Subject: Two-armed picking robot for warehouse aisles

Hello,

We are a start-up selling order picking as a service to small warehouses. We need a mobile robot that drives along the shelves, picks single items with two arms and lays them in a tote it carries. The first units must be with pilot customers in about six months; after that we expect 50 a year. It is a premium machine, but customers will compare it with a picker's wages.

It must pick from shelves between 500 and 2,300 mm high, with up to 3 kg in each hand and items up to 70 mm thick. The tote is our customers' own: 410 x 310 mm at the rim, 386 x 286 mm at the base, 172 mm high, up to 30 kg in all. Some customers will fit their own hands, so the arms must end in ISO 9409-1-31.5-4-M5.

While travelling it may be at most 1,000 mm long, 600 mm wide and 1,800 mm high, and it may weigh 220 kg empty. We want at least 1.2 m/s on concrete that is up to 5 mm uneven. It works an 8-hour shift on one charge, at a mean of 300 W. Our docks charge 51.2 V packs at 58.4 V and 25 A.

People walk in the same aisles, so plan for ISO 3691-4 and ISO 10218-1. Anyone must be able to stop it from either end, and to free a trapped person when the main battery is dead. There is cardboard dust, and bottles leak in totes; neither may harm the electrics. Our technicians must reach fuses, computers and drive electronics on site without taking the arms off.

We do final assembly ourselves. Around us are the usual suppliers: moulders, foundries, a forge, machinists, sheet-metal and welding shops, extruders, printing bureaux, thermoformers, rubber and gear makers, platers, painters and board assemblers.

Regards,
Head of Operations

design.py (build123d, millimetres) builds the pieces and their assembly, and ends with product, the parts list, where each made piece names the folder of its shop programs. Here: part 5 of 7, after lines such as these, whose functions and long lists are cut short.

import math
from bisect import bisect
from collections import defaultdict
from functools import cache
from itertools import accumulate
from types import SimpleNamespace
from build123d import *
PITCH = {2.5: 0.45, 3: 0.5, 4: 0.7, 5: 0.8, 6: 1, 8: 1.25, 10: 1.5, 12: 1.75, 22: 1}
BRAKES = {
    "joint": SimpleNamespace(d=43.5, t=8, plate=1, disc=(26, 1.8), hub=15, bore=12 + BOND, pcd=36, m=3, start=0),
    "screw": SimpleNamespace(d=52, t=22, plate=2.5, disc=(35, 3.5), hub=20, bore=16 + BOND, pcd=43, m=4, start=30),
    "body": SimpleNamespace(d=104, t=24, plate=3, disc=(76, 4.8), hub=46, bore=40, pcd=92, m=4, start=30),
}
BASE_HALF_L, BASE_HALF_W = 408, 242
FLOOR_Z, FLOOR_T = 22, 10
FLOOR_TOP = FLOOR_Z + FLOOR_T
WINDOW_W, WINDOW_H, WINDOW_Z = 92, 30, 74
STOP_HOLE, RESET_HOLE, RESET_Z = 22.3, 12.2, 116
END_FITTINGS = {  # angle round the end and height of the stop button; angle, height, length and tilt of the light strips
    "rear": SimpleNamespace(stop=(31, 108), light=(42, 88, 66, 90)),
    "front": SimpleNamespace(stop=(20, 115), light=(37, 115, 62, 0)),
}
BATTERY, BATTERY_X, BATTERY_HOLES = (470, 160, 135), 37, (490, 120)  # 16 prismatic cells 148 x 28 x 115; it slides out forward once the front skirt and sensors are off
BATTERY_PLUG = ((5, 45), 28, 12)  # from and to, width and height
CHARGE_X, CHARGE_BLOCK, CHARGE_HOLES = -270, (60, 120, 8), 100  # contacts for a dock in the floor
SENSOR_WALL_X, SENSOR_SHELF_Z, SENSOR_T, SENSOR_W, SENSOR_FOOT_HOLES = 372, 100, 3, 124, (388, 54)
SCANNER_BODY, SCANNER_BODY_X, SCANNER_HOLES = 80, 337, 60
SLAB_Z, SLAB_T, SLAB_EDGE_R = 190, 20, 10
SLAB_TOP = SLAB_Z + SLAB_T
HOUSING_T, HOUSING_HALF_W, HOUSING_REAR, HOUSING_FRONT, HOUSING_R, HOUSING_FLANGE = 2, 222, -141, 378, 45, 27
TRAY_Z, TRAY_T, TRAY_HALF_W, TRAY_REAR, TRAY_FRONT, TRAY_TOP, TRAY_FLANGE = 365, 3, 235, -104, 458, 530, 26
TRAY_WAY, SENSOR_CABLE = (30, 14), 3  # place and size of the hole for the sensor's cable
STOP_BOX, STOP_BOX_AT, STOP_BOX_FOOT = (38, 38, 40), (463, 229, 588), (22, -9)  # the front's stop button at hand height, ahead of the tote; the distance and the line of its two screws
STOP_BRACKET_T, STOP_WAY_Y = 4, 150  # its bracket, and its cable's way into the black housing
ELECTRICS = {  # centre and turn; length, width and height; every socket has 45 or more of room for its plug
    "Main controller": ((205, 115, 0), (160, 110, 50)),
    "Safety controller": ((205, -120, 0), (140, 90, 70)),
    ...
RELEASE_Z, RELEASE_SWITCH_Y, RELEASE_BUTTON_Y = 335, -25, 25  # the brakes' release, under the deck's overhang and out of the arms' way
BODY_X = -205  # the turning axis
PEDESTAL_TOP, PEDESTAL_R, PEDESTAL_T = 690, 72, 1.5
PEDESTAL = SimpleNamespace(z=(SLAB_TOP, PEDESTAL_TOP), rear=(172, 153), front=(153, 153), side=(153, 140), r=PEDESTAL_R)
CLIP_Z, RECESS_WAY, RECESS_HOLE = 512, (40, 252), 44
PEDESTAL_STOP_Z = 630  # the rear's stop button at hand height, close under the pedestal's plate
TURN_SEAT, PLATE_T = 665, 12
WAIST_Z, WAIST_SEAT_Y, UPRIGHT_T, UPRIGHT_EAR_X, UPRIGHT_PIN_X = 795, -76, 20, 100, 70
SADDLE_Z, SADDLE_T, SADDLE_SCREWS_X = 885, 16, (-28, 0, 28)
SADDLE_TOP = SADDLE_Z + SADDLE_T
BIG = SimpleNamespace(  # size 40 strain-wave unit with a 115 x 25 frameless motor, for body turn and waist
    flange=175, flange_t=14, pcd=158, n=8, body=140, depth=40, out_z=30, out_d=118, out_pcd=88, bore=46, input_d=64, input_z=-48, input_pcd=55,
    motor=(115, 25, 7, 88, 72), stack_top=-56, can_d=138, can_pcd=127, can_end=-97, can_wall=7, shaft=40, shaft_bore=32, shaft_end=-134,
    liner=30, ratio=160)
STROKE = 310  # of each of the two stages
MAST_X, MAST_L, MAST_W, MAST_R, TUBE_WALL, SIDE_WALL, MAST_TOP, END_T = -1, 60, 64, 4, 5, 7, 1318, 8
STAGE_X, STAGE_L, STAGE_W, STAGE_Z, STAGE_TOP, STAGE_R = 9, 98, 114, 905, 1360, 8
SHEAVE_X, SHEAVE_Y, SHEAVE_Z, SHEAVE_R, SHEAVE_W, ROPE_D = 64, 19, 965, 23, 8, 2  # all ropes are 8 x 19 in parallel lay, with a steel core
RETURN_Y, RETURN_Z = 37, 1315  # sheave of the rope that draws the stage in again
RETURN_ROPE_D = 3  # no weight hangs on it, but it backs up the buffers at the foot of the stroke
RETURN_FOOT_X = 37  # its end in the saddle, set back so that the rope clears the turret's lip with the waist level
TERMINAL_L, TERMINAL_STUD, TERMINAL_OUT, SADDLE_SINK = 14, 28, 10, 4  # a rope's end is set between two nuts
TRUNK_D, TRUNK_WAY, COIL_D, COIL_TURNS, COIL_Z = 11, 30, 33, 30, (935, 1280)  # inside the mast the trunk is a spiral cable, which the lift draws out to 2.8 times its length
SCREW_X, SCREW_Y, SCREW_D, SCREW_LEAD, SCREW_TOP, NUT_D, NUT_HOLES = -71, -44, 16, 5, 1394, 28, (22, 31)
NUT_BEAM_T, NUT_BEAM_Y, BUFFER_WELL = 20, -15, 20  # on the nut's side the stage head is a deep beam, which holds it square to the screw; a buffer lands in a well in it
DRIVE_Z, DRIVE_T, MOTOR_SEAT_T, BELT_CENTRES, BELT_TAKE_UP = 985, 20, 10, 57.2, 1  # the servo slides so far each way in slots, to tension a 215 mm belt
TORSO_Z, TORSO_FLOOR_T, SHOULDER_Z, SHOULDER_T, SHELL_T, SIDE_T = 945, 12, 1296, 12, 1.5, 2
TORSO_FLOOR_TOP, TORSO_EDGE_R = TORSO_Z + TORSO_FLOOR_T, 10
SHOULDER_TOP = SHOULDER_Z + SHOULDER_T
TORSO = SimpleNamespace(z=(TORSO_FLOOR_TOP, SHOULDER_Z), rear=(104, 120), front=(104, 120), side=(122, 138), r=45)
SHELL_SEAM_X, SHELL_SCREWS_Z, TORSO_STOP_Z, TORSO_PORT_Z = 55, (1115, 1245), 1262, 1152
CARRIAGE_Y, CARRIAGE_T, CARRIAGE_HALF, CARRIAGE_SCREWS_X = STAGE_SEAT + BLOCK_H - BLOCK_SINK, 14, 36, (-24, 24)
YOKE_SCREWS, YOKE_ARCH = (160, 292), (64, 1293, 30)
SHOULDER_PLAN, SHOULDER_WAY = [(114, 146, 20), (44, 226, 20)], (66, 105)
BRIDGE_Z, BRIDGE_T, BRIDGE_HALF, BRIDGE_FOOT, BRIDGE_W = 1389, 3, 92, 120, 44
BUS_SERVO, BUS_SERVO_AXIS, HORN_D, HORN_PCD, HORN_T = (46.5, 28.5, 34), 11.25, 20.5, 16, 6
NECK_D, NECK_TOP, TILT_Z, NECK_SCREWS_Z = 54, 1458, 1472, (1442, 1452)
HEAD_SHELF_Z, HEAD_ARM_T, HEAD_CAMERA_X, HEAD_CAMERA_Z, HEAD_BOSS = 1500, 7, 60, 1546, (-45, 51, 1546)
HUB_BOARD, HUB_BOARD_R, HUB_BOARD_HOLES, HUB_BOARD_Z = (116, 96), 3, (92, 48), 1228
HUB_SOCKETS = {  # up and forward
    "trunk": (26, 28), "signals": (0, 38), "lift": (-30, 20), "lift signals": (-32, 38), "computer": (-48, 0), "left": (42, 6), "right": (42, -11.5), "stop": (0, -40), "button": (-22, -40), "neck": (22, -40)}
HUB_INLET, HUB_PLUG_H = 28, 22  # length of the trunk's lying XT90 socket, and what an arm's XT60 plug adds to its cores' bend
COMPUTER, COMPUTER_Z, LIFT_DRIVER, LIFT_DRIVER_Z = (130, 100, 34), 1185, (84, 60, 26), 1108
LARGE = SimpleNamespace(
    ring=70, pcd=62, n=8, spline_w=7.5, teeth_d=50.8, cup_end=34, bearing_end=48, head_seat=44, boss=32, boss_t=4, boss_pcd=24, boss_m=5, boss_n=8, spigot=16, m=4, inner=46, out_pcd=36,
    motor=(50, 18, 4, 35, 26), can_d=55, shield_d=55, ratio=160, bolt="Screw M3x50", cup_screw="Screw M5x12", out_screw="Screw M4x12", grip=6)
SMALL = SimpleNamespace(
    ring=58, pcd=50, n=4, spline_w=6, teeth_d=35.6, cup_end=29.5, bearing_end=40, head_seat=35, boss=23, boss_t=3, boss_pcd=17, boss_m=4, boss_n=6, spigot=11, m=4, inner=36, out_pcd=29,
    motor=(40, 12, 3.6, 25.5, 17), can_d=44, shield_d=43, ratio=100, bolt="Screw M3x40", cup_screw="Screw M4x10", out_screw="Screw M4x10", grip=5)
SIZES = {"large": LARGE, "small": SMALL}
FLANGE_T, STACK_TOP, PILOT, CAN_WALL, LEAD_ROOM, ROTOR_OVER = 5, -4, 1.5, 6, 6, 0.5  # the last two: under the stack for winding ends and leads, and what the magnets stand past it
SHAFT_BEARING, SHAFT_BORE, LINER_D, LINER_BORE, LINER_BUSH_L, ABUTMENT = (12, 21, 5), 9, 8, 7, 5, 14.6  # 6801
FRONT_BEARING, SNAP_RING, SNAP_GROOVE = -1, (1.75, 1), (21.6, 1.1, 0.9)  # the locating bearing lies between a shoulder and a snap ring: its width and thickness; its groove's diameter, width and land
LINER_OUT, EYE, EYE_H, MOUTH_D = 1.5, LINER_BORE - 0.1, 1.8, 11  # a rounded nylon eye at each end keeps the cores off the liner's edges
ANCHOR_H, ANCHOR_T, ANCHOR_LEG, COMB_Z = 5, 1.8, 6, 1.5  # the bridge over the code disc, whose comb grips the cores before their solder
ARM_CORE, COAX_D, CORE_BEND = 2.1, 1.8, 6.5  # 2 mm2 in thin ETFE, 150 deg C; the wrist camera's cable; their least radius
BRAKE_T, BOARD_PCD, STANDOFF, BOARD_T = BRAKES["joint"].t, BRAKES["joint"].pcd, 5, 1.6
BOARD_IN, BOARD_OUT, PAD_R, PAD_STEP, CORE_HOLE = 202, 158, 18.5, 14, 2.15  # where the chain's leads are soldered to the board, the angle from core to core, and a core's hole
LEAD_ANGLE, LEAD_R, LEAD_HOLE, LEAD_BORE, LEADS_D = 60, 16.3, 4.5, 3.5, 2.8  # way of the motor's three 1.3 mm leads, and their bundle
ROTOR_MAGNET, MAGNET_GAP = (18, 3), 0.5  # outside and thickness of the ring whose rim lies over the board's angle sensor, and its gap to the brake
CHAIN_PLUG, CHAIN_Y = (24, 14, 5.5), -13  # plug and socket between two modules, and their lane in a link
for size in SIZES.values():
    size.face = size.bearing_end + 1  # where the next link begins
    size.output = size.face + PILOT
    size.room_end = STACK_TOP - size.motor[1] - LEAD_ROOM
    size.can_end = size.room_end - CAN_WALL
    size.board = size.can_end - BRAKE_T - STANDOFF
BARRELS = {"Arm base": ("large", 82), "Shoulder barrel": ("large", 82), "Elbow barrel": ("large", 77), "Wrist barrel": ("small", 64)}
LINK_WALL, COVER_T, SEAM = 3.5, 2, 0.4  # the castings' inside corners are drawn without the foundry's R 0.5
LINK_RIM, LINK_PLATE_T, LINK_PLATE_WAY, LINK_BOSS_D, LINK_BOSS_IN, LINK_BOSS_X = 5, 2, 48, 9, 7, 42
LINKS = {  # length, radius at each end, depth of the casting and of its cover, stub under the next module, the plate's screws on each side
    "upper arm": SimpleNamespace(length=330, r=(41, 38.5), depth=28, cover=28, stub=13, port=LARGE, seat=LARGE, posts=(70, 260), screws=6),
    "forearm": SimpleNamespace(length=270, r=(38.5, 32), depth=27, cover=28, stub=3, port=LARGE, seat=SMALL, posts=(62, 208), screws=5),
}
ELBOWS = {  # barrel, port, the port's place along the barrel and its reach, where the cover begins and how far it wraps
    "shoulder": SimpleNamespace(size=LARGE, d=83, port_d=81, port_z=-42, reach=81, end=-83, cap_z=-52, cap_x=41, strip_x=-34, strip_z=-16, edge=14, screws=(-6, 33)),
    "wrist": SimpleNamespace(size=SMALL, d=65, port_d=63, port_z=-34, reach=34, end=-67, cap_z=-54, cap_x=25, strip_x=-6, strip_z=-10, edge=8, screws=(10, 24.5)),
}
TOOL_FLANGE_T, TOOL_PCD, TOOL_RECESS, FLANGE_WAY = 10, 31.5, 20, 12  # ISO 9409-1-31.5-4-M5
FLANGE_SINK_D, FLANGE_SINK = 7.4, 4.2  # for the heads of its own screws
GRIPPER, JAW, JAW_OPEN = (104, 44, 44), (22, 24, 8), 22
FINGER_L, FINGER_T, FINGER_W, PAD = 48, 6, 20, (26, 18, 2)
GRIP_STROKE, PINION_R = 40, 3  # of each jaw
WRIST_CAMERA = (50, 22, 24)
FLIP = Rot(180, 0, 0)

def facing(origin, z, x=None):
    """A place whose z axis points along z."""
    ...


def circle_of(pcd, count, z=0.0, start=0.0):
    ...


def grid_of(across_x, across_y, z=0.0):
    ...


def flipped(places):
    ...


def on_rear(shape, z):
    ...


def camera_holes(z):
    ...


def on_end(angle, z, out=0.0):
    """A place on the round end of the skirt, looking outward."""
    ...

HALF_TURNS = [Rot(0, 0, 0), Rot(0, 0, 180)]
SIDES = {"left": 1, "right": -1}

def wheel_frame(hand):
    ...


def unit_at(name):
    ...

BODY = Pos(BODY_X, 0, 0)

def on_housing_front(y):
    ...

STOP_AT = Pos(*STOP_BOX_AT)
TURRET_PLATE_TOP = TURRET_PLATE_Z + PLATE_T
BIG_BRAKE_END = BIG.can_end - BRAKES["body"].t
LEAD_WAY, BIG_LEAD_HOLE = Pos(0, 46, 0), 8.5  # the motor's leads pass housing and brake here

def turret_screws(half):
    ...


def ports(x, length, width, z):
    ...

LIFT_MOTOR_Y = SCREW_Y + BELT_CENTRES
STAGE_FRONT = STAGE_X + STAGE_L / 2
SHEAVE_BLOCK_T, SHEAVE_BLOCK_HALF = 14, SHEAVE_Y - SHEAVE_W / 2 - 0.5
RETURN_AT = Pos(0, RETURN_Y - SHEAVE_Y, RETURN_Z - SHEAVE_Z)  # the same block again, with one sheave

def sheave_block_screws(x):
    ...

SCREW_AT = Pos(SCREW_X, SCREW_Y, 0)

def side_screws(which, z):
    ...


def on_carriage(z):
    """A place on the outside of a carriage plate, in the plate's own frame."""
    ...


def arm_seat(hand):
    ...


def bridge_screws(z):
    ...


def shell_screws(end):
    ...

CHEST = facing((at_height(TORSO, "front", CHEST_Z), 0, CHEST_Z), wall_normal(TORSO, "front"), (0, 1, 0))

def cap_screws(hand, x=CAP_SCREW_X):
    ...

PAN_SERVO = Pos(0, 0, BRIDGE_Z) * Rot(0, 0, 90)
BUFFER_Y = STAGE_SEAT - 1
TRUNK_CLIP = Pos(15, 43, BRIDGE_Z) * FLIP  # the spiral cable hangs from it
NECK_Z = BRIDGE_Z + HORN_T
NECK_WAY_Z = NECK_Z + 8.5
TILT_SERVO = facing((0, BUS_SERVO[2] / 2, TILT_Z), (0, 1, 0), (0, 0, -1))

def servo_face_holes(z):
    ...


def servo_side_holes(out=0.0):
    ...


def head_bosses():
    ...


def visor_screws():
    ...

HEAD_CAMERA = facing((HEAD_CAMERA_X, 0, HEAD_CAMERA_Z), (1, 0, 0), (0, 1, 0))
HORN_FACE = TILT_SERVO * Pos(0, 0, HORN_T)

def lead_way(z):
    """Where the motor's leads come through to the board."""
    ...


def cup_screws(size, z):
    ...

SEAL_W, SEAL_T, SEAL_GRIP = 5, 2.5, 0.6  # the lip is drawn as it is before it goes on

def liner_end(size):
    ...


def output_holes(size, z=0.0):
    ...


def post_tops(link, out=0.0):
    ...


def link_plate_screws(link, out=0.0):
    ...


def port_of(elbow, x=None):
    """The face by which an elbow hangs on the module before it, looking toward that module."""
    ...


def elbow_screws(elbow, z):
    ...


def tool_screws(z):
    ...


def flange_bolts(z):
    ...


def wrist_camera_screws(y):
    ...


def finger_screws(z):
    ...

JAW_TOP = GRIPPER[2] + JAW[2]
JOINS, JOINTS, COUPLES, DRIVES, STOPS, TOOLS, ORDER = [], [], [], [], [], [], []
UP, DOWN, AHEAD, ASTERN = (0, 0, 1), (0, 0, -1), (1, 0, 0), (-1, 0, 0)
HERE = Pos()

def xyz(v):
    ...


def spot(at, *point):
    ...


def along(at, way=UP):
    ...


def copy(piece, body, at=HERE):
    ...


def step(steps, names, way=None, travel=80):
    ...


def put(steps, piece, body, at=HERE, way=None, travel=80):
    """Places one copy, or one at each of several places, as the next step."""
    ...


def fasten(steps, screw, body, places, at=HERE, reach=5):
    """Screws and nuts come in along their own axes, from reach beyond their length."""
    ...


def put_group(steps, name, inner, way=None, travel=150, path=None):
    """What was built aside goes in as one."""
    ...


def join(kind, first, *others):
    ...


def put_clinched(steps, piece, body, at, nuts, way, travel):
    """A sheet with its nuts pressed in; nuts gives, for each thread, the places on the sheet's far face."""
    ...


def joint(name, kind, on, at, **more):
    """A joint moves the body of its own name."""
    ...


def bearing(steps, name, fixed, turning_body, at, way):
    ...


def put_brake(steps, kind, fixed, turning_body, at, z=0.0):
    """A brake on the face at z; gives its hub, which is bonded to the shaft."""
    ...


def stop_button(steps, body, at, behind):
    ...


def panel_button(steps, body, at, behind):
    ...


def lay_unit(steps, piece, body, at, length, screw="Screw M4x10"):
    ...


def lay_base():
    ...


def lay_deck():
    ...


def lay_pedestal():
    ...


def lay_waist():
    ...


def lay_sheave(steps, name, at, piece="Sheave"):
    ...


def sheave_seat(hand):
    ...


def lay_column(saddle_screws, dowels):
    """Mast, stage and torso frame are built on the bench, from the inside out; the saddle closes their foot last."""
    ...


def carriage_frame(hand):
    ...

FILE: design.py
def lay_torso():
    sheave, bridge, rear = [], [], []
    at = BODY * RETURN_AT
    put(sheave, "Sheave block", "stage", at)
    lay_sheave(sheave, "return sheave", at * sheave_seat(1), "Return sheave")
    put_group(ORDER, "return sheave", sheave, UP, 80)
    fasten(ORDER, "Screw M5x12", "stage", sheave_block_screws(STAGE_FRONT + SHEAVE_BLOCK_T / 2), at)
    head = put(ORDER, "Stage head", "stage", BODY, UP, 30)
    for screw, t, hand in (("Screw M6x20", END_T, 1), ("Screw M6x30", NUT_BEAM_T, -1)):
        fasten(ORDER, screw, "stage", [at for at in ports(STAGE_X, STAGE_L, STAGE_W, STAGE_TOP + t) if at.position.Y * hand > 0], BODY)
    fasten(ORDER, "Screw M5x25", "stage", grid_of(*NUT_HOLES, STAGE_TOP + NUT_BEAM_T), BODY * SCREW_AT)
    lay_unit(ORDER, "Vision computer", "lift", carriage_frame(-1) * on_carriage(COMPUTER_Z), COMPUTER[0])
    lay_unit(ORDER, "Lift driver", "lift", carriage_frame(1) * on_carriage(LIFT_DRIVER_Z), LIFT_DRIVER[0])
    board = carriage_frame(1) * on_carriage(HUB_BOARD_Z)
    put(ORDER, "Board standoff", "lift", [board * at for at in grid_of(*HUB_BOARD_HOLES)], along(board), 20)
    put(ORDER, "Hub board", "lift", board * Pos(0, 0, STANDOFF), along(board), 20)
    fasten(ORDER, "Screw M3x16", "lift", grid_of(*HUB_BOARD_HOLES, STANDOFF + BOARD_T), board)
    for turn in HALF_TURNS:
        foot = side_screws(0, TORSO_FLOOR_TOP + SIDE_T)
        corners = [at * Pos(0, 0, -SHELL_T - SIDE_T - 0.2) * FLIP for at in shell_screws("rear") + shell_screws("front")]  # the press flattens the rolled sheet under each nut
        put_clinched(ORDER, "Torso side", "lift", BODY * turn, {4: [BODY * turn * at for at in foot + corners if at.position.Y > 0]}, along(turn, (0, 1, 0)), 60)
    fasten(ORDER, "Button screw M4x16", "lift", flipped(side_screws(0, TORSO_Z)), BODY)
    fasten(ORDER, "Screw M4x20", "lift", side_screws(1, SHOULDER_TOP), BODY)
    for side, turn in zip(("left", "right"), HALF_TURNS):
        halves = []
        join("glue", put(halves, "Yoke right half", "lift", BODY * turn), put(halves, "Yoke left half", "lift", BODY * turn, along(turn, ASTERN), 20))
        put_group(ORDER, f"{side} yoke", halves, along(turn, (0, 1, 0)), 250)
    fasten(ORDER, "Tapping screw 2.9x19", "lift", grid_of(*YOKE_SCREWS, SHOULDER_TOP), BODY)
    put(rear, "Torso shell rear", "lift", BODY)
    stop_button(rear, "lift", BODY * on_rear(TORSO, TORSO_STOP_Z), SHELL_T)
    panel_button(rear, "lift", BODY * on_rear(TORSO, TORSO_PORT_Z), SHELL_T)
    put_group(ORDER, "torso back", rear, ASTERN, 80)
    join("glue", put(ORDER, "Torso shell front", "lift", BODY, AHEAD, 80), put(ORDER, "Chest plate", "lift", BODY * CHEST, AHEAD, 20))
    fasten(ORDER, "Black screw M4x6", "lift", shell_screws("rear") + shell_screws("front"), BODY)
    put(bridge, "Neck bridge", "lift", BODY)
    buffers = put(bridge, "Lift buffer", "lift", [BODY * Pos(0, s * BUFFER_Y, BRIDGE_Z) * FLIP for s in (1, -1)], DOWN, 20)
    servo = step(bridge, [copy("Bus servo", "lift", BODY * PAN_SERVO), copy("Servo horn", "pan", BODY * PAN_SERVO)], DOWN, 30)
    fasten(bridge, "Screw M2.5x6", "lift", servo_face_holes(BRIDGE_T), BODY * PAN_SERVO)
    put(bridge, "Cable clip", "lift", BODY * TRUNK_CLIP, DOWN, 20)
    fasten(bridge, "Button screw M6x12", "lift", [TRUNK_CLIP * Pos(0, 0, -BRIDGE_T) * FLIP], BODY)
    fasten(bridge, "Nut M6", "lift", [TRUNK_CLIP * Pos(0, 0, 1)], BODY)
    put_group(ORDER, "neck bridge", bridge, UP, 90)
    fasten(ORDER, "Screw M4x10", "lift", bridge_screws(SHOULDER_TOP + BRIDGE_T), BODY)
    joint("pan", "hinge", "lift", BODY * PAN_SERVO, range=[-90, 90])
    DRIVES.append({"joint": "pan", "by": servo, "rated": 0.8, "peak": 4.1, "speed": 270})
    STOPS.append({"joint": "lift", "at": 0, "between": [buffers[0], head]})


def lay_head():
    """Cap, neck and head go on once both arms are plugged in."""
    steps, tilt = [], BODY * TILT_SERVO
    put(ORDER, "Shoulder cap", "lift", BODY, UP, 110)
    fasten(ORDER, "Tapping screw 2.9x9.5", "lift", cap_screws(1) + cap_screws(-1), BODY)
    put(ORDER, "Neck", "pan", BODY, UP, 50)
    fasten(ORDER, "Screw M2.5x8", "pan", circle_of(HORN_PCD, 4, NECK_Z + 4, 45), BODY)
    servo = step(ORDER, [copy("Bus servo", "pan", tilt), copy("Servo horn", "tilt", tilt)], UP, 40)
    fasten(ORDER, "Screw M2.5x8", "pan", servo_side_holes(5), tilt)
    put(steps, "Head frame", "tilt", BODY)
    put(steps, "Depth camera", "tilt", BODY * HEAD_CAMERA, AHEAD, 30)
    fasten(steps, "Screw M3x8", "tilt", flipped(camera_holes(-4)), BODY * HEAD_CAMERA)
    put_group(ORDER, "head frame", steps, UP, 50)
    fasten(ORDER, "Screw M2.5x10", "tilt", circle_of(HORN_PCD, 4, HEAD_ARM_T, 45), BODY * HORN_FACE)
    put(ORDER, "Head shell", "tilt", BODY, ASTERN, 150)
    fasten(ORDER, "Tapping screw 2.9x13", "tilt", [at * Pos(0, 0, 4) for at in head_bosses()], BODY)
    put(ORDER, "Visor", "tilt", BODY, AHEAD, 120)
    fasten(ORDER, "Tapping screw 2.9x9.5", "tilt", visor_screws(), BODY)
    joint("tilt", "hinge", "pan", tilt, range=[-25, 35])
    DRIVES.append({"joint": "tilt", "by": servo, "rated": 0.8, "peak": 4.1, "speed": 270})


# ---------------------------------------------------------------- arms
MODULES, PLATES = {}, {}  # each arm joint's body, frame and size, for the cables; each body's plate, for its plug


def plug_place(carrier):
    """Where the plug of the module that a link or an elbow carries lies."""
    if hasattr(carrier, "posts"):
        return Pos(carrier.length / 2, CHAIN_Y, -carrier.depth - LINK_PLATE_T - CHAIN_PLUG[2] / 2)
    return Pos(3, -CHAIN_PLUG[1] / 2 - 1, liner_end(carrier.size) - 13)


def first_plug(hand):
    return Pos(SHOULDER_WAY[0], hand * (SHOULDER_WAY[1] + 40), SHOULDER_TOP + CHAIN_PLUG[2] / 2) * Rot(0, 0, hand * 90)


def lay_module(steps, barrel, name, fixed, at, turn, span, speed, after):
    """One joint module in the part that carries it; gives the place where the next link begins."""
    kind = BARRELS[barrel][0]
    size, tag, rotor = SIZES[kind], kind.capitalize(), f"{name} rotor"
    out, ahead, back, stack = at * Rot(0, 0, turn), along(at), along(at, DOWN), at * Pos(0, 0, STACK_TOP)
    module, spinning, locating, output = [], [], [], []
    housing = put(module, f"{tag} motor housing", fixed, at)
    join("press", housing, put(module, "Lead sleeve", fixed, at * lead_way(size.can_end), back, 10))
    stator = put(module, f"{tag} stator", fixed, stack, ahead, 40)
    shaft, magnets = put(spinning, f"{tag} rotor shaft", rotor, at), put(spinning, f"{tag} rotor", rotor, stack, ahead, 50)
    rear = bearing(spinning, "Rotor bearing", fixed, rotor, at * Pos(0, 0, size.room_end - SHAFT_BEARING[2]), back)
    put_group(module, rotor, spinning, ahead, 60)
    shield = put(locating, f"{tag} bearing shield", fixed, at)
    front = bearing(locating, "Rotor bearing", fixed, rotor, at * Pos(0, 0, FRONT_BEARING), back)
    join("snap", shield, put(locating, "Snap ring", fixed, at * Pos(0, 0, FRONT_BEARING), back, 10))
    put_group(module, f"{name} shield", locating, ahead, 20)
    generator, _ = step(module, [copy(f"{tag} wave generator", rotor, at), copy(f"{tag} circular spline", fixed, at)], ahead, 20)
    put(module, barrel, fixed, at, ahead, 20)
    _, inner, _ = step(output, [copy(f"{tag} output outer ring", fixed, at), copy(f"{tag} output inner ring", name, out), copy(f"{tag} output seal", fixed, at * Pos(0, 0, size.bearing_end - SEAL_T))])
    cup = put(output, f"{tag} flexspline", name, out, back, 10)
    fasten(output, size.cup_screw, name, cup_screws(size, size.cup_end - size.boss_t), out)  # class 12.9: they hold 150 and 50 N m by friction
    liner = put(output, f"{tag} liner", name, out * Pos(0, 0, size.output + LINER_OUT), ahead, 110)
    if not name.endswith("roll"):  # at the last joint the tool flange's grommet is that eye
        join("glue", inner, put(output, "Liner mouth", name, out * Pos(0, 0, size.output), ahead, 10))
    put_group(module, f"{name} output", output, ahead, 110)
    put(module, "Wave washer", fixed, at * Pos(0, 0, size.can_end), back, 30)
    brake_hub = put_brake(module, "joint", fixed, rotor, at * Pos(0, 0, size.can_end))
    bush = put(module, "Liner bush", rotor, at * Pos(0, 0, size.can_end - BRAKE_T - 3), back, 15)
    magnet = put(module, "Rotor magnet", rotor, at * Pos(0, 0, size.can_end - BRAKE_T - MAGNET_GAP - ROTOR_MAGNET[1]), back, 15)
    board = at * Pos(0, 0, size.board) * FLIP
    put(module, "Board standoff", fixed, [at * hole for hole in circle_of(BOARD_PCD, 3, size.board)], back, 10)
    put(module, "Joint board", fixed, board, back, 10)
    join("glue", liner, inner, put(module, "Output magnet", name, at * Pos(0, 0, liner_end(size)), back, 10))  # the magnet with a weak compound: it twists off to free the board
    put(module, "Core anchor", fixed, board * Pos(0, 0, BOARD_T), back, 10)
    fasten(module, "Screw M3x25", fixed, circle_of(BOARD_PCD, 3, BOARD_T + ANCHOR_H), board)
    put_group(steps, f"{name} module", module, ahead, 60)
    fasten(steps, size.bolt, fixed, circle_of(size.pcd, size.n, size.head_seat), at, 360 if barrel == "Arm base" else 5)
    join("glue", housing, stator)
    join("glue", shaft, magnets, generator, brake_hub, magnet)
    join("press", shaft, rear[1], front[1], bush)
    join("press", shield, front[0])
    joint(name, "hinge", fixed, at * Pos(0, 0, size.face), range=span, after=after)
    joint(rotor, "hinge", fixed, at)
    COUPLES.append({"follows": rotor, "drive": name, "ratio": -size.ratio, "between": [generator, cup], "unit": True})
    rated, peak = (56, 92) if size is LARGE else (10, 28)  # 0.54 N m x 160 x 0.65 and 0.15 N m x 100 x 0.7, within the gears' limits for mean and peak torque
    DRIVES.append({"joint": name, "by": [stator, magnets], "rated": rated, "peak": peak, "speed": speed, "brake": True})
    MODULES[name] = (fixed, at, size)
    return out * Pos(0, 0, size.face) * FLIP


def put_bushed(steps, piece, body, at, face, size):
    """A link with the grommet pressed into its cable way, and with its plate if it has one."""
    link = put(steps, piece, body, at)
    if sizes := LINKS.get(piece.lower()):
        PLATES[body] = put(steps, f"{piece} plate", body, at, along(at, DOWN), 35)
        join("glue", link, PLATES[body])
        fasten(steps, "Button screw M4x10", body, link_plate_screws(sizes, LINK_PLATE_T), at)
    join("press", link, put(steps, f"{'Large' if size is LARGE else 'Small'} port grommet", body, face * Pos(0, 0, -PILOT - size.grip), along(face), 15))


def hang(steps, piece, body, face, port, size):
    """Screws a link to the output before it; port is its own face, face the output's."""
    at, inner = face * port.inverse(), []
    put_bushed(inner, piece, body, at, face, size)
    put_group(steps, f"{body} link", inner, along(face, DOWN), 20)
    fasten(steps, size.out_screw, body, flipped(output_holes(size, -PILOT - size.grip)), face, 400 if piece == "Shoulder housing" else 5)
    return at


def cover_elbow(steps, name, body, at):
    elbow = ELBOWS[name]
    put(steps, "Chain plug", body, at * plug_place(elbow), along(at, DOWN), 20)
    put(steps, f"{name.capitalize()} cover", body, at, along(at, DOWN), 70)
    fasten(steps, "Screw M3x10", body, elbow_screws(elbow, elbow.cap_z - 4), at)


def cover_link(steps, name, body, at):
    join("glue", PLATES[body], put(steps, "Chain plug", body, at * plug_place(LINKS[name]), along(at, DOWN), 30))
    put(steps, f"{name.capitalize()} cover", body, at, along(at, DOWN), 35)
    fasten(steps, "Button screw M3x8", body, post_tops(LINKS[name], COVER_T), at)


def lay_hand(steps, side, body, face):
    at = face * FLIP * Pos(0, 0, TOOL_FLANGE_T) * Rot(0, 0, 45)
    flange = put(steps, "Tool flange", body, at, along(at), 20)
    fasten(steps, SMALL.out_screw, body, flange_bolts(-FLANGE_SINK), at)
    join("press", flange, put(steps, "Flange grommet", body, at * Pos(0, 0, PILOT + LINER_OUT - TOOL_FLANGE_T), along(at), 15))
    join("glue", flange, put(steps, "Flange dowel", body, at * Pos(TOOL_PCD / 2, 0, -5), along(at), 15))
    names, places = [f"{side} finger", f"{side} thumb"], [at * turn * Pos(JAW_OPEN, 0, 0) for turn in HALF_TURNS]
    case, pinion, *jaws = step(steps, [copy("Gripper", body, at), copy("Gripper pinion", f"{side} pinion", at), *(copy("Gripper jaw", name, place) for name, place in zip(names, places))], along(at), 20)
    fasten(steps, "Screw M5x16", body, tool_screws(10), at)
    put(steps, "Wrist camera", body, at, along(at, (0, 1, 0)), 20)
    fasten(steps, "Screw M3x10", body, wrist_camera_screws(GRIPPER[1] / 2 + 6), at)
    for name, place, jaw in zip(names, places, jaws):
        finger = put(steps, "Finger", name, place, along(at), 20)
        fasten(steps, "Screw M3x10", name, finger_screws(JAW_TOP + 5), place)
        pad = place * facing((PAD[2], 0, JAW_TOP + FINGER_L - PAD[0] / 2 - 1), (-1, 0, 0), (0, 0, 1))
        join("glue", finger, put(steps, "Finger pad", name, pad, along(pad), 10))
        joint(name, "slide", body, place * facing((0, 0, GRIPPER[2]), (1, 0, 0)), range=[-JAW_OPEN, GRIP_STROKE - JAW_OPEN])
        STOPS.extend({"joint": name, "at": end, "between": [jaw, case]} for end in (-JAW_OPEN, GRIP_STROKE - JAW_OPEN))
    joint(f"{side} pinion", "hinge", body, at * Pos(0, 0, GRIPPER[2] - 10))
    COUPLES.append({"follows": f"{side} pinion", "drive": names[0], "ratio": -math.degrees(1 / PINION_R), "between": [pinion, jaws[0]], "unit": True})
    COUPLES.append({"follows": names[1], "drive": f"{side} pinion", "ratio": -math.radians(PINION_R), "between": [jaws[1], pinion], "unit": True})
    DRIVES.append({"joint": names[0], "by": [case, jaws[0]], "rated": 100, "peak": 140, "speed": 40, "brake": True})
    TOOLS.append({"on": case, "at": spot(at, 0, 0, JAW_TOP + FINGER_L - PAD[0] / 2), "payload_kg": 3})
    return at


FRAMES = {}  # each arm link's frame, for the cables


def lay_arm(side, hand):
    yaw, shoulder, elbow, pitch, wrist, roll = (f"{side} {axis}" for axis in ("yaw", "shoulder", "elbow", "wrist pitch", "wrist yaw", "wrist roll"))
    upper, fore, lower = LINKS["upper arm"], LINKS["forearm"], []
    raised = {"lift": STROKE}  # the arm has its full ranges once it is out of the deck and swung to the side
    ready = raised | {yaw: -90 * hand, wrist: -90 * hand}
    face = lay_module(ORDER, "Arm base", yaw, "lift", BODY * arm_seat(hand), 0, sorted([10 * hand, -185 * hand]), 140, raised | {wrist: -90 * hand})
    join("glue", PLATES["lift"], put(ORDER, "Chain plug", "lift", BODY * first_plug(hand), UP, 20))
    FRAMES[yaw] = hang(ORDER, "Shoulder housing", yaw, face, port_of(ELBOWS["shoulder"]), LARGE)
    face = lay_module(ORDER, "Shoulder barrel", shoulder, yaw, FRAMES[yaw], 180, [-180, 180], 140, ready)
    cover_elbow(ORDER, "shoulder", yaw, FRAMES[yaw])
    FRAMES[shoulder] = hang(ORDER, "Upper arm", shoulder, face, HERE, LARGE)
    elbow_face = lay_module(ORDER, "Elbow barrel", elbow, shoulder, FRAMES[shoulder] * Pos(upper.length, 0, upper.stub), 0, [-155, 155], 140, ready)
    cover_link(ORDER, "upper arm", shoulder, FRAMES[shoulder])
    FRAMES[elbow] = elbow_face
    put_bushed(lower, "Forearm", elbow, elbow_face, elbow_face, LARGE)
    face = lay_module(lower, "Wrist barrel", pitch, elbow, elbow_face * Pos(fore.length, 0, fore.stub), 0, [-180, 180], 230, ready)
    FRAMES[pitch] = hang(lower, "Wrist housing", pitch, face, port_of(ELBOWS["wrist"]), SMALL)
    face = lay_module(lower, "Wrist barrel", wrist, pitch, FRAMES[pitch], -90 * hand, [-180, 180], 230, raised)
    cover_elbow(lower, "wrist", pitch, FRAMES[pitch])
    FRAMES[wrist] = hang(lower, "Wrist housing", wrist, face, port_of(ELBOWS["wrist"]), SMALL)
    face = lay_module(lower, "Wrist barrel", roll, wrist, FRAMES[wrist], 90 * hand + 45, [-180, 180], 230, raised)
    cover_elbow(lower, "wrist", wrist, FRAMES[wrist])
    FRAMES[roll] = lay_hand(lower, side, roll, face)
    put_group(ORDER, f"{side} forearm", lower, path=[(-5, 0, 0), (0, hand * 300, 0)])
    fasten(ORDER, LARGE.out_screw, elbow, flipped(output_holes(LARGE, -PILOT - LARGE.grip)), elbow_face)
    cover_link(ORDER, "forearm", elbow, elbow_face)


def lay_turret():
    for half, way in (("rear", ASTERN), ("front", AHEAD)):
        put(ORDER, f"Turret cover {half}", "turn", BODY, way, 180)
        fasten(ORDER, "Sunk screw M4x12", "turn", turret_screws(half), BODY)


def taps(places, d, depth):
    """Tapped holes of a bought unit."""
    return [{"male": False, "d": d, "pitch": PITCH[d], "from": spot(at, 0, 0, 0), "to": spot(at, 0, 0, -depth)} for at in places]


def stud(d, z0, z1, pitch=None):
    return [{"male": True, "d": d, "pitch": pitch or PITCH[d], "from": [0, 0, z0], "to": [0, 0, z1]}]


def made(folder, material, finish):
    return {"folder": folder, "material": material, "finish": finish}


def bought(name, material, finish, grams, threads=None, **more):
    return {"bought": name, "material": material, "finish": finish, "grams": grams, **({"threads": threads} if threads else {}), **more}


def lay_out():
    lay_base()
    lay_pedestal()
    lay_column(*lay_waist())
    lay_turret()
    lay_torso()
    lay_arm("right", -1)
    lay_arm("left", 1)
    lay_head()
    lay_deck()


STEEL, STAINLESS, ALU, ALU_SHEET, PROFILE, CASTING, NYLON = "mild steel S235", "stainless steel 304", "aluminium 6061-T6", "aluminium 5052-H32", "aluminium 6063-T6", "aluminium A356", "PA12"
SILVER, WHITE, BLUE, BLACK = "#cdced0 paint", "#f6f6f3 paint", "#2f9df6 paint", "#353432 paint"
ZINC, BRIGHT, BRUSHED, ANODISED, BLACK_ANODISED, RUBBER = "zinc steel", "bright steel", "stainless steel", "aluminium", "black anodised", "black rubber"
CASTOR = "low swivel castor 65 with M12 stem, 150 kg"
SCANNER = "safety laser scanner, IEC 61496 type 3, PL d, 275 degrees, 3 m protective field, two safe outputs, field inputs and Ethernet, 24 V 4 W"
GEARMOTOR = "right-angle servo gearmotor 48 V 400 W, planetary gearbox 16 to 1, with brake and encoder"
STOP = "emergency stop button 22 mm, 32 mm head, twist release, 2 NC"
STOP_STATION = "emergency stop button in a sealed box 38 x 38 x 40, 32 mm head, twist release, 2 NC"
BUTTON = "panel push button 12 mm, 24 V 3 A"
SELECTOR = "rotary selector switch 22 mm, 5 positions, 24 V 6 A"
BODY_REDUCER = "strain wave reducer, hollow unit 40, 160 to 1, 294 N m, bore 46, with motor pilot"
BODY_MOTOR = "frameless torque motor 115 x 25, bore 72, 4.3 N m, 48 V"
BODY_BRAKE = "hollow-shaft spring-applied brake 5 N m, 24 V, with steel friction plate and sliding disc on a hub, bore 40"
BODY_ENCODER = "two-channel safety encoder, magnetic ring and reader 56, bore 40, absolute, multi-turn"
GUIDE = "profile rail and carriage miniature 15, standard, 415 long, 4.6 kN"
SHEAVE, RETURN_SHEAVE = (f"wire rope sheave 50 on a ball bearing, for {d} mm rope" for d in (ROPE_D, RETURN_ROPE_D))
SCREW_BRAKE = "spring-applied brake 1.5 N m, 24 V, with steel friction plate and sliding disc on a hub, bore 16"
BALL_SCREW = "ball screw and nut 16 x 5, thread 360 long, 13.5 kN"
LIFT_SERVO = "servo motor 48 V 400 W, 60 flange, with brake and absolute safety encoder"
BUS_SERVO_NAME = "bus servo 12 V, 4.1 N m, with absolute encoder"
LARGE_MOTOR, SMALL_MOTOR = "frameless torque motor 50 x 18, bore 26, 0.54 N m, 48 V", "frameless torque motor 40 x 12, bore 17, 0.15 N m, 48 V"
LARGE_REDUCER = "strain wave reducer, high-torque cup component set 20, 160 to 1, 64 N m mean, 120 N m peak, bore 12"  # both with bore and bolt holes to order
SMALL_REDUCER = "strain wave reducer, high-torque cup component set 14, 100 to 1, 14 N m mean, 36 N m peak, bore 12, ring 58 to order"
LARGE_BEARING, SMALL_BEARING = "sealed crossed roller output bearing 20, 70 x 16.5", "sealed crossed roller output bearing 14, 58 x 13"
JOINT_BRAKE = "thin spring-applied brake 0.5 N m, 24 V, with steel friction plate and sliding disc on a hub, bore 12"
GRIPPER_NAME = "servo motor parallel gripper 48 V, rack and pinion, 80 stroke, 100 N, with holding brake, camera port and CAN terminator"
WINDINGS, MAGNETS = "laminated silicon steel, potted copper", "steel ring with neodymium magnets"


def output_taps(size):
    return taps(output_holes(size, size.output), size.m, 7) + taps(cup_screws(size, size.cup_end), size.boss_m, 9)


# ================================================================ electrics
# Rails:  48 V always on: battery (51.2 V, 52 Ah, 100 A), switched by the rear button; 7.5 A fuse to the converter, 100 A fuse to the contactor.
#         48 V drives: through the twin contactor; 20 A fuses to wheel driver and body driver, whose 30 and 50 A are phase currents; 50 A to the trunk's 6 mm2 cores.
#         From the trunk the hub board feeds each arm through a 25 A blade fuse and the lift through a 15 A one; they are 58 V types, bear 135 % for seconds, and are plugged.
#         An arm's six motors give 814 W at rated torque and full speed: 19.5 A with losses, brakes and gripper, and 37 A for the 0.2 s of all six peaks.
#         With both arms and the lift so loaded the trunk takes 49 A, and 82 A for that moment.
#         Charging: 58.4 V, 25 A from the contacts under the floor to the battery's own port, which is dead off the dock.
#         24 V always on: converter, 10 A, for the controllers, scanners, lights and, through the trunk, the hub board and vision computer.
#         24 V brakes: 3 A from the converter through the contactor's auxiliary poles, for the brakes of wheels, turn, waist and lift.
#         24 V release: 5 A from the release battery, which the converter keeps charged.
#         12 V: hub board, 3 A from the drives' 48 V, for the two neck servos. The cameras are fed by their computers, through their own cables.
# Energy: computers, sensors and lights 127 W at the battery, boards and drivers 26 W, brakes 35 W (lifted at 24 V, held at 12), motors 110 W in the mean.
#         That is 300 W, and 8 hours take 90 % of the pack's 2660 Wh.
# Wheel motors, with brake and encoder: wheel driver, one 6 mm cable each.
# Turn and waist: body driver, one 6 mm cable each for motor and brake, one 4 mm cable each for the encoder.
# Lift motor, with brake and encoder: lift driver, one 6 mm cable, and one 3 mm cable for the screw's brake; the lift driver hangs on the hub board.
# Arm motors, brakes and encoders: the joint board in each module, on a chain of two 2 mm2 cores and a CAN pair from the hub board to the gripper.
#         Each module's two leads are soldered to its board, clamped in its anchor, and one is threaded through its liner, on the bench; in the arm they are only plugged.
# Buses:  each arm has a CAN FD line of its own from the vision computer, ended with 120 ohm there and in the gripper. A third runs from the
#         main controller past wheel and body driver, and through trunk and hub board to the lift driver. Two pairs in the trunk, 100BASE-TX, join both computers.
# Base cameras, lights and tote sensor: main controller. Head camera: vision computer. Wrist cameras: vision computer, one 1.8 mm coaxial cable through each arm.
# Scanners: one cable each takes the two safe outputs and the choice of field to the safety controller, another the scans to the main controller.
#         At 1.5 m/s the field reaches 1.1 m ahead, past the deck's overhang and the way to stop. Lift, waist and turn move only while it is clear all round.
#         The bumper is a rubbing strip, and no sensor.
# The five stop buttons and the reset button: safety controller, the torso's through hub board and trunk; each stop channel has its own test pulses.
# The safety controller reads turn, waist and lift from their safety encoders, through the drivers, and has two torque-off wires to each of the three drivers.
#         Each joint board sends it the angles from both of its encoders, in a safety protocol over CAN and Ethernet; if they disagree, it reckons with that arm stretched level.
# A stop brakes the wheels at 2 m/s2 and ramps the axes down, then opens the contactor: drives and brake coils lose their supply, and every brake closes. There is no fan.
# Release, with the contactor open or the main battery flat: the selector on the housing's front picks wheels, turn and waist, lift, or arms, and the button beside it
#         feeds those brakes for as long as it is held, through the contactor's diodes and the drivers' release inputs; the lift's has a core in the trunk.
#         The arms get the 24 V on their chain, at which a joint board only lifts its brake. Drivers and boards short their windings, so that a freed axis sinks slowly.
LOOM_Z, UNDER_Z = SLAB_TOP + 84, SLAB_Z - 13
TRUNK_DOWN = (SHOULDER_WAY[0] + 10, SHOULDER_WAY[1] + 10)  # where the trunk comes down to the hub board
CORES = {-1: "#c0281e plastic", 0: "#8d9094 plastic", 1: RUBBER}  # 48 V, CAN pair and return, side by side


def run(body, corners, r, at=HERE):
    """Points and directions along straight legs with bends of radius r between them."""
    points = [(at * Pos(*corner)).position for corner in corners]
    ways = [(b - a).normalized() for a, b in zip(points, points[1:])]
    stops = [(points[0], ways[0])]
    for corner, u, v in zip(points[1:], ways, ways[1:]):
        half = math.radians(u.get_angle(v)) / 2
        stops += [(corner - u * (r * math.tan(half)), u), (corner + (v - u).normalized() * (r / math.cos(half) - r), (u + v).normalized()), (corner + v * (r * math.tan(half)), v)]
    stops.append((points[-1], ways[-1]))
    return [[body, xyz(point), xyz(way)] for k, (point, way) in enumerate(stops) if k == 0 or (point - stops[k - 1][0]).length > 0.5]


def cable(d, *runs, finish=RUBBER):
    return {"d": d, "finish": finish, "through": [stop for one in runs for stop in one]}


def bend(d):
    return 3.5 * d


def socket(unit, side, place, d, z):
    """From a socket of a unit in the black housing, out and up to height z; place counts the sockets from the middle one."""
    at, (length, width, height) = unit_at(unit), ELECTRICS[unit][1]
    x, y = round(place) * length / 4 + (place - round(place)) * length / 6, side * (width / 2 - 3)
    out = spot(at, x, y + side * (bend(d) + 1), height / 2)
    return [spot(at, x, y, height / 2), out, (*out[:2], z)]


def deck_cables():
    power = "#d2571c plastic"
    links = [
        (7, ("Fuse holder", -1, 1), ("Contactor", 1, 0), power), (5, ("Contactor", 1, 1), ("Wheel driver", 1, 1), power),
        (5, ("Contactor", 1, -1), ("Body driver", -1, 1), power), (4, ("Fuse holder", -1, -1), ("Converter", 1, 0), power),
        (4, ("Converter", 1, 1.25), ("Main controller", -1, 0.75), RUBBER), (4, ("Converter", 1, -0.75), ("Safety controller", 1, 0.75), RUBBER),
        (4, ("Safety controller", 1, -0.75), ("Contactor", -1, -0.75), RUBBER), (4, ("Main controller", 1, -1.25), ("Wheel driver", 1, 0), RUBBER),
        (4, ("Safety controller", -1, -1.25), ("Body driver", -1, 0), RUBBER), (4, ("Main controller", -1, 1.25), ("Safety controller", 1, 1.25), RUBBER),
        (4, ("Main controller", -1, -0.75), ("Contactor", -1, 0.75), RUBBER), (4, ("Converter", 1, 0.75), ("Contactor", -1, 1.25), RUBBER),
        (4, ("Wheel driver", -1, 0), ("Body driver", 1, 0), RUBBER), (4, ("Main controller", 1, -0.75), ("Body driver", -1, -1), RUBBER),
        (4, ("Safety controller", -1, -0.75), ("Wheel driver", -1, 1), RUBBER), (3, ("Converter", 1, -1.25), ("Release battery", 1, 1), RUBBER)]
    for k, (d, first, second, finish) in enumerate(links):
        z = LOOM_Z + 34 + 2 * k
        yield cable(d, run("base", socket(*first, d, z) + socket(*second, d, z)[::-1], bend(d)), finish=finish)
    behind = lambda y, across, depth: [spot(on_housing_front(y), 0, across, -depth - more) for more in (0, 16)]
    contacts = HOUSING_T + 34
    yield cable(3, run("base", behind(RELEASE_SWITCH_Y, 5, contacts) + socket("Release battery", 1, -1, 3, RELEASE_Z)[::-1], bend(3)))
    yield cable(4, run("base", behind(RELEASE_SWITCH_Y, 0, contacts) + socket("Contactor", -1, -1.25, 4, RELEASE_Z)[::-1], bend(4)))
    yield cable(3, run("base", behind(RELEASE_SWITCH_Y, -5, contacts) + [spot(on_housing_front(RELEASE_BUTTON_Y), 0, 0, -depth) for depth in (contacts + 16, 20)], bend(3)))
    x, z = sum(BATTERY_PLUG[0]) / 2, LOOM_Z + 20
    yield cable(7, run("base", [(x, 0, FLOOR_TOP + BATTERY[2] + BATTERY_PLUG[2]), (x, 0, z), *socket("Fuse holder", -1, 0, 7, z)[::-1]], bend(7)), finish=power)
    x, y, top = spot(STOP_AT, 0, STOP_BOX_FOOT[1], 0)
    front, low = HOUSING_FRONT + 18, RELEASE_Z - 30  # the front stop's cable loops below its way in, so that drips fall off it
    yield cable(SENSOR_CABLE, run("base", [(x, y, top), (x, y, low), (front, STOP_WAY_Y, low), (front, STOP_WAY_Y, RELEASE_Z), (HOUSING_FRONT - 28, STOP_WAY_Y, RELEASE_Z), *socket("Safety controller", -1, 1.25, 3, RELEASE_Z)[::-1]], bend(3)))
    sensor, z = TRAY_Z + TRAY_T + 25, TRAY_Z - 14
    yield cable(SENSOR_CABLE, run("base", [(63, 0, sensor), (TRAY_WAY[0], 0, sensor), (TRAY_WAY[0], 0, z), *socket("Main controller", -1, -1.25, 3, z)[::-1]], bend(3)))

def base_cables():
    """From the ends of the base and from the wheel motors, over the battery and up through the top plate; they rise in the scanners' blind sectors."""
    level, riser = SENSOR_SHELF_Z + 25, SCANNER_BODY_X - SCANNER_BODY / 2 - 12
    from_scanner = lambda s: [(SCANNER_BODY_X, s * SCANNER_BODY / 2, level), (SCANNER_BODY_X, s * 70, level), (riser, s * 70, level)]
    from_light = lambda angle, z: [spot(on_end(angle, z), 0, 0, -depth) for depth in (10, 27)]
    sockets = {  # the safe outputs and the scan data of the scanner, the camera, the stop button and both lights
        "front": [("Safety controller", 1, -1.25), ("Main controller", 1, 0.75), ("Main controller", -1, -0.25), ("Safety controller", 1, -0.25), ("Main controller", 1, -0.36), ("Main controller", 1, -0.12)],
        "rear": [("Safety controller", 1, 0.25), ("Main controller", 1, 1.25), ("Main controller", -1, 0.25), ("Safety controller", -1, 0), ("Main controller", 1, 0.12), ("Main controller", 1, 0.36)]}
    for (end, fit), turn, rise in zip(sorted(END_FITTINGS.items()), HALF_TURNS, (42, 10)):
        contacts, above = (spot(on_end(*fit.stop), 0, up, -28) for up in (10, 29))
        leads = [
            (4, from_scanner(-1), -20, level), (4, from_scanner(1), 30, level), (4, [(SENSOR_WALL_X, 0, WINDOW_Z), (SENSOR_WALL_X - 55, 0, WINDOW_Z)], 20, WINDOW_Z),
            (4, [contacts, above, (riser, *above[1:])], 25, above[2]),
            *((3, from_light(s * fit.light[0], level - 6), s * 35, level - 6) for s in (1, -1))]
        for k, ((d, start, lane, low), plug) in enumerate(zip(leads, sockets[end])):
            z = LOOM_Z + 5 * k
            corners = [spot(turn, *corner) for corner in (*start, (riser, lane, low), (riser, lane, UNDER_Z), (rise, lane, UNDER_Z), (rise, lane, z))]
            yield cable(d, run("base", corners + socket(*plug, d, z)[::-1], bend(d)))
    x, y, z, plug = 28.5 - BASE_HALF_L, -SCANNER_BODY / 2 - 8, FLOOR_TOP + BATTERY[2] + 6, BATTERY_PLUG[0][0]  # charging contacts and on-off button end on the battery's plug
    yield cable(7, run("base", [(CHARGE_X, 0, FLOOR_Z), (CHARGE_X, 0, z), (plug, 0, z)], bend(7)), finish="#d2571c plastic")
    yield cable(2.5, run("base", [(x - 10, 0, RESET_Z), (x, 0, RESET_Z), (x, y, RESET_Z), (-riser, y, RESET_Z), (-212, -10, z), (plug, -10, z)], bend(2.5)))
    for side, s in SIDES.items():
        x, y, z = spot(wheel_frame(s), 183, s * 29, -38)
        above = LOOM_Z + 10 + 4 * s
        yield cable(6, run(f"{side} suspension", [(x, y, z), (x, y, z + 8)], 0),
                    run("base", [(x, y, UNDER_Z - bend(6)), (x, y, UNDER_Z), (15, s * 43, UNDER_Z), (15, s * 43, above), *socket("Wheel driver", s, -1, 6, above)[::-1]], bend(6)))


def into_pedestal(start, d, y, z, x_up, y_up, top):
    """From a socket through the recess panel, and up inside the pedestal."""
    y, z = RECESS_WAY[0] + y, RECESS_WAY[1] + z
    return run("base", [*start, (-45, y, start[-1][2]), (-98, y, z), (-140, y, z), (BODY_X + x_up, y_up, z + 60), (BODY_X + x_up, y_up, top)], bend(d))


def trunk(under):
    """Through the turn's bore, round the waist drive, and up the mast as a spiral."""
    r, over, gap, level = 3.05 * TRUNK_D, TURRET_PLATE_TOP + 9, 71, SADDLE_Z - 15
    x, _, top = spot(TRUNK_CLIP, 18, 0, 7)
    coil, count = [], 4 * COIL_TURNS
    for k in range(count + 1):
        at = BODY * Pos(MAST_X, 0, COIL_Z[0] + (COIL_Z[1] - COIL_Z[0]) * k / count) * Rot(0, 0, 90 * (k - 1))
        coil.append([("waist", "stage", "lift")[3 * k // (count + 1)], spot(at, COIL_D / 2, 0, 0), along(at, (0, 1, 0.1))])
    up, forward = HUB_SOCKETS["trunk"]
    return cable(TRUNK_D, into_pedestal(socket("Contactor", -1, 0, TRUNK_D, LOOM_Z + 28), TRUNK_D, 0, 0, 0, -7, under),
                 run("turn", [(0, -7, under + 80), (0, -7, over), (0, gap, over), (0, gap, WAIST_Z - 45)], r, BODY),
                 run("waist", [(MAST_X, gap, WAIST_Z + 40), (MAST_X, gap, level), (MAST_X, 0, level), (MAST_X, 0, SADDLE_TOP + 5)], r, BODY), coil,
                 run("lift", [(10, 0, COIL_Z[1] + 22), (x, 0, top), (x, TRUNK_CLIP.position.Y + 20, top), (*TRUNK_DOWN, top), (*TRUNK_DOWN, HUB_BOARD_Z + up), (MAST_X + forward + HUB_INLET / 2, HUB_TOP + 7, HUB_BOARD_Z + up)], r, BODY))


def body_cables():
    under, over, coil = TURN_SEAT + BIG.shaft_end - 40, TURRET_PLATE_TOP + 12, BIG.stack_top - BIG.motor[1] - BIG.motor[2]
    way, driver = LEAD_WAY.position.Y, lambda place, d, z: socket("Body driver", 1, place, d, LOOM_Z + z)
    yield cable(6, into_pedestal(driver(-1.25, 6, 0), 6, 10, 0, 0, way, TURN_SEAT + coil), finish="#d2571c plastic")
    yield cable(4, into_pedestal(driver(-0.75, 4, 7), 4, 0, 12, 36, 0, TURN_SEAT + BIG_BRAKE_END - 11))
    yield cable(6, into_pedestal(driver(0.75, 6, 14), 6, -10, 0, -7, 0, under), run("turn", [(-7, 0, under + 80), (-7, 0, over), (-70, 67, over), (-70, 67, WAIST_Z + way), (0, 67, WAIST_Z + way), (0, WAIST_SEAT_Y - coil, WAIST_Z + way)], bend(6), BODY), finish="#d2571c plastic")
    reader = WAIST_SEAT_Y - BIG_BRAKE_END + 5.5
    yield cable(4, into_pedestal(driver(1.25, 4, 21), 4, 0, -12, 8, 0, under), run("turn", [(8, 0, under + 80), (8, 0, over), (36, reader, over), (36, reader, WAIST_Z - 15)], bend(4), BODY))
    at, depth = on_rear(PEDESTAL, PEDESTAL_STOP_Z), PEDESTAL_T + 34
    x, _, z = spot(at, 0, 0, -depth - 14)
    yield cable(3, into_pedestal(socket("Safety controller", -1, 0.75, 3, LOOM_Z + 35), 3, 11, 11, x, 0, z - 60), run("base", [(x, 0, z - 30), (x, 0, z), spot(at, 0, 0, -depth)], bend(3), BODY))
    inner, outer = SHEAVE_X - SHEAVE_R, SHEAVE_X + SHEAVE_R
    round_sheave = lambda y, z=SHEAVE_Z, way=-1: run("stage", [(inner, y, z), (inner, y, z + way * SHEAVE_R), (outer, y, z + way * SHEAVE_R), (outer, y, z)], SHEAVE_R, BODY)
    yield trunk(under)
    end = TERMINAL_OUT + TERMINAL_L
    for y in (SHEAVE_Y, -SHEAVE_Y):  # two wire ropes lift the stage
        yield cable(ROPE_D, run("waist", [(inner, y, MAST_TOP - end), (inner, y, MAST_TOP - end - 2)], 0, BODY), round_sheave(y), run("lift", [(outer, y, SHOULDER_Z - end - 2), (outer, y, SHOULDER_Z - end)], 0, BODY), finish=BRUSHED)
    yield cable(RETURN_ROPE_D, run("waist", [(RETURN_FOOT_X, RETURN_Y, SADDLE_TOP + end), (RETURN_FOOT_X, RETURN_Y, SADDLE_TOP + end + 2)], 0, BODY), round_sheave(RETURN_Y, RETURN_Z, 1),  # and a third draws it in when the waist is bent
                run("lift", [(outer, RETURN_Y, TORSO_FLOOR_TOP + end + 2), (outer, RETURN_Y, TORSO_FLOOR_TOP + end)], 0, BODY), finish=BRUSHED)


HUB_TOP = CARRIAGE_Y + CARRIAGE_T + STANDOFF + BOARD_T


def from_hub(name, d):
    """Straight out of a socket on the hub board."""
    z, x = HUB_SOCKETS[name]
    return [(MAST_X + x, HUB_TOP, HUB_BOARD_Z + z), (MAST_X + x, HUB_TOP + bend(d) + 6, HUB_BOARD_Z + z)]


def up_from_hub(name, d, dx, top):
    """And on through the shoulder plate."""
    foot, (x, y, z) = from_hub(name, d)
    return [foot, (x, y + HUB_PLUG_H * (name in SIDES), z), (SHOULDER_WAY[0] + dx, y, SHOULDER_Z - 20), (SHOULDER_WAY[0] + dx, y, top)]


def torso_cables():
    rear, y = MAST_X - LIFT_DRIVER[1] / 2 + 3, CARRIAGE_Y + CARRIAGE_T + LIFT_DRIVER[2] / 2
    lead = lambda d, corners, **more: cable(d, run("lift", corners, bend(d), BODY), **more)
    yield lead(6, [(rear, y, LIFT_DRIVER_Z - 21), (SCREW_X, y, LIFT_DRIVER_Z - 21), (SCREW_X, LIFT_MOTOR_Y + 42, LIFT_DRIVER_Z - 21)], finish="#d2571c plastic")
    x, z = SCREW_X - BRAKES["screw"].pcd / 2, LIFT_DRIVER_Z + 66  # the brake's lead leaves beside the ball nut's way
    brake = (x + 6, SCREW_Y - 21, DRIVE_Z + DRIVE_T + 12)
    yield lead(3, [(rear, y, LIFT_DRIVER_Z + 21), (SCREW_X, y, LIFT_DRIVER_Z + 21), (x - 6, 60, z), (x - 6, -60, z), (brake[0], -82, z - 20), (brake[0], -82, brake[2]), brake])
    start = from_hub("lift", 5)
    yield lead(5, [*start, (56, start[1][1], HUB_BOARD_Z - 50), (56, y, LIFT_DRIVER_Z + 21), (2 * MAST_X - rear, y, LIFT_DRIVER_Z + 21)], finish="#d2571c plastic")
    start = from_hub("lift signals", 4)
    yield lead(4, [*start, (70, y + 6, start[1][2]), (70, y, LIFT_DRIVER_Z + 8), (2 * MAST_X - rear, y, LIFT_DRIVER_Z + 8)])
    start = from_hub("signals", 5)  # the trunk's thin cores leave its jacket under the shoulder plate
    yield lead(5, [*start, (*TRUNK_DOWN, start[1][2]), (*TRUNK_DOWN, SHOULDER_Z - 4)])
    front, y = MAST_X + COMPUTER[1] / 2 - 3, -CARRIAGE_Y - CARRIAGE_T - COMPUTER[2] / 2
    start = from_hub("computer", 4)
    yield lead(4, [*start, (99, start[1][1], COMPUTER_Z - 5), (99, y, COMPUTER_Z - 5), (front, y, COMPUTER_Z - 5)])
    level = COMPUTER_Z + 5  # the trunk's two Ethernet pairs go past the hub board, straight to the computer
    yield lead(4, [(*TRUNK_DOWN, SHOULDER_Z - 4), (*TRUNK_DOWN, level), (99, 80, level), (99, y, level), (front, y, level)])
    for at, depth, name in ((on_rear(TORSO, TORSO_STOP_Z), SHELL_T + 34, "stop"), (on_rear(TORSO, TORSO_PORT_Z), 20, "button")):
        start, (x, _, level) = from_hub(name, 3), spot(at, 0, 0, -depth - 14)
        yield lead(3, [*start, (x, start[1][1], level), (x, 0, level), spot(at, 0, 0, -depth)])
    side, level = BUS_SERVO[1] / 2, BRIDGE_Z - 11
    low, lane = SHOULDER_TOP + 30, BRIDGE_HALF - 12
    yield lead(2.5, [*up_from_hub("neck", 2.5, -12, low), (30, lane, low), (-32, lane, low), (-32, lane, level), (-32, 26, level), (-side, 26, level)])
    into_neck = lambda y, x, top, d: run("pan", [(NECK_D / 2 + 4, y, NECK_WAY_Z), (x, y, NECK_WAY_Z), (x, y, top)], bend(d), BODY)
    yield cable(2.5, run("lift", [(side, -7, level), (56, -7, level), (56, 3, NECK_WAY_Z - 1), (44, 3, NECK_WAY_Z - 1)], bend(2.5), BODY), into_neck(3, 8, TILT_Z + BUS_SERVO_AXIS - BUS_SERVO[0], 2.5))
    x = SHOULDER_WAY[0]
    yield cable(3.5, run("lift", [(front, y, COMPUTER_Z + 32), (x, y, COMPUTER_Z + 32), (x, y, SHOULDER_TOP + 30), (92, -2, SHOULDER_TOP + 45), (80, -2, NECK_WAY_Z - 6), (66, -2, NECK_WAY_Z - 4)], bend(3.5), BODY), into_neck(-2, 18, NECK_TOP - 4, 3.5),
                run("tilt", [(24, 0, HEAD_SHELF_Z), (24, 0, HEAD_SHELF_Z + 8), (12, 0, HEAD_SHELF_Z + 26), (12, 0, HEAD_CAMERA_Z), (HEAD_CAMERA_X, 0, HEAD_CAMERA_Z)], bend(3.5), BODY))


def on_board(size, angle):
    return spot(Rot(0, 0, angle), PAD_R, 0, size.board - BOARD_T)


ARM_AXES = ("yaw", "shoulder", "elbow", "wrist pitch", "wrist yaw", "wrist roll")
CARRIERS = (ELBOWS["shoulder"], LINKS["upper arm"], LINKS["forearm"], ELBOWS["wrist"], ELBOWS["wrist"])  # of the second module and of each one after it


def into_carrier(carrier, y, lane, z):
    """From the liner of the module before it to the level z behind a link's plate, or behind an elbow's board."""
    if hasattr(carrier, "posts"):
        return [(0, y, -8), (0, y, z), (30, lane, z)]
    down = carrier.size.can_d / 2 + 2.5
    return [(down + CORE_BEND + 0.6, y, carrier.port_z), (down, y, carrier.port_z), (down, y, carrier.port_z - 10), (down - 1, lane, z)]


def over_board(size, point):
    return (point[0], point[1], liner_end(size) - CORE_BEND)


def arm_cables(side, hand):
    """Each joint board feeds the next through the hollow of its own joint."""
    names, half, pitch = [f"{side} {axis}" for axis in ARM_AXES], CHAIN_PLUG[0] / 2, ARM_CORE + 0.1
    for fixed, at, size in (MODULES[name] for name in names):
        yield cable(LEADS_D, run(fixed, [lead_way(size.room_end + 2).position, lead_way(size.board).position], 0, at), finish="#c0281e plastic")  # the brake's two leads join it behind the brake
    for k, finish in CORES.items():
        core = lambda *runs: cable(ARM_CORE, *runs, finish=finish)
        _, at, size = MODULES[names[0]]
        top, plug, pad = BODY.inverse() * at, first_plug(hand) * Pos(0, k * pitch), on_board(size, BOARD_IN + k * PAD_STEP)
        start = up_from_hub(side, ARM_CORE, -hand * k * pitch - 8 * (hand < 0), plug.position.Z if hand > 0 else SHOULDER_TOP + 20)
        across = [] if hand > 0 else [(100 + k * pitch, 50, start[-1][2]), (100 + k * pitch, -50, start[-1][2]), spot(plug, -half - 12, 0, 0)]
        yield core(run("lift", [*start, *across, spot(plug, -half, 0, 0)], CORE_BEND, BODY))
        over, (x, y, _) = spot(top, *over_board(size, pad)), spot(plug, half + 8, 0, 0)
        yield core(run("lift", [spot(plug, half, 0, 0), spot(plug, half + 8, 0, 0), (x, y, over[2]), over, spot(top, *pad)], CORE_BEND, BODY))
        for name, carrier, after in zip(names, [*CARRIERS, None], [*names[1:], None]):
            fixed, at, size = MODULES[name]
            pad, bore = on_board(size, BOARD_OUT - k * PAD_STEP), spot(Rot(0, 0, BOARD_OUT), 0.5, -k * pitch, size.board)
            loop = run(fixed, [pad, over_board(size, pad), over_board(size, bore), bore], CORE_BEND, at)
            if after is None:
                yield core(loop, run(name, [(0, k * pitch, -TOOL_FLANGE_T), (0, k * pitch, 9)], 0, FRAMES[name]))
                continue
            size, way = MODULES[after][2], 1 if hasattr(carrier, "posts") else -1
            (x, y, z), pad = spot(plug_place(carrier), 0, k * pitch, 0), on_board(size, BOARD_IN + k * PAD_STEP)
            yield core(loop, run(name, [*into_carrier(carrier, k * pitch, y, z), (x - way * half, y, z)], CORE_BEND, FRAMES[name]))
            seat_at = Pos(carrier.length, 0, carrier.stub) if way > 0 else HERE
            over = spot(seat_at, *over_board(size, pad))
            onward = [(x + half + 10, y, z), (over[0] - 25, y, over[2]), over] if way > 0 else [(pad[0], pad[1], z)]
            yield core(run(name, [(x + way * half, y, z), *onward, spot(seat_at, *pad)], CORE_BEND, FRAMES[name]))
    yield camera_cable(names, hand)
    x, y, z = WRIST_CAMERA[0] / 2, GRIPPER[1] / 2, GRIPPER[2] - 6
    yield cable(COAX_D, run(names[-1], [(x, y + 12, z), (x + 14, y + 12, z), (x + 14, y, z)], CORE_BEND, FRAMES[names[-1]]))
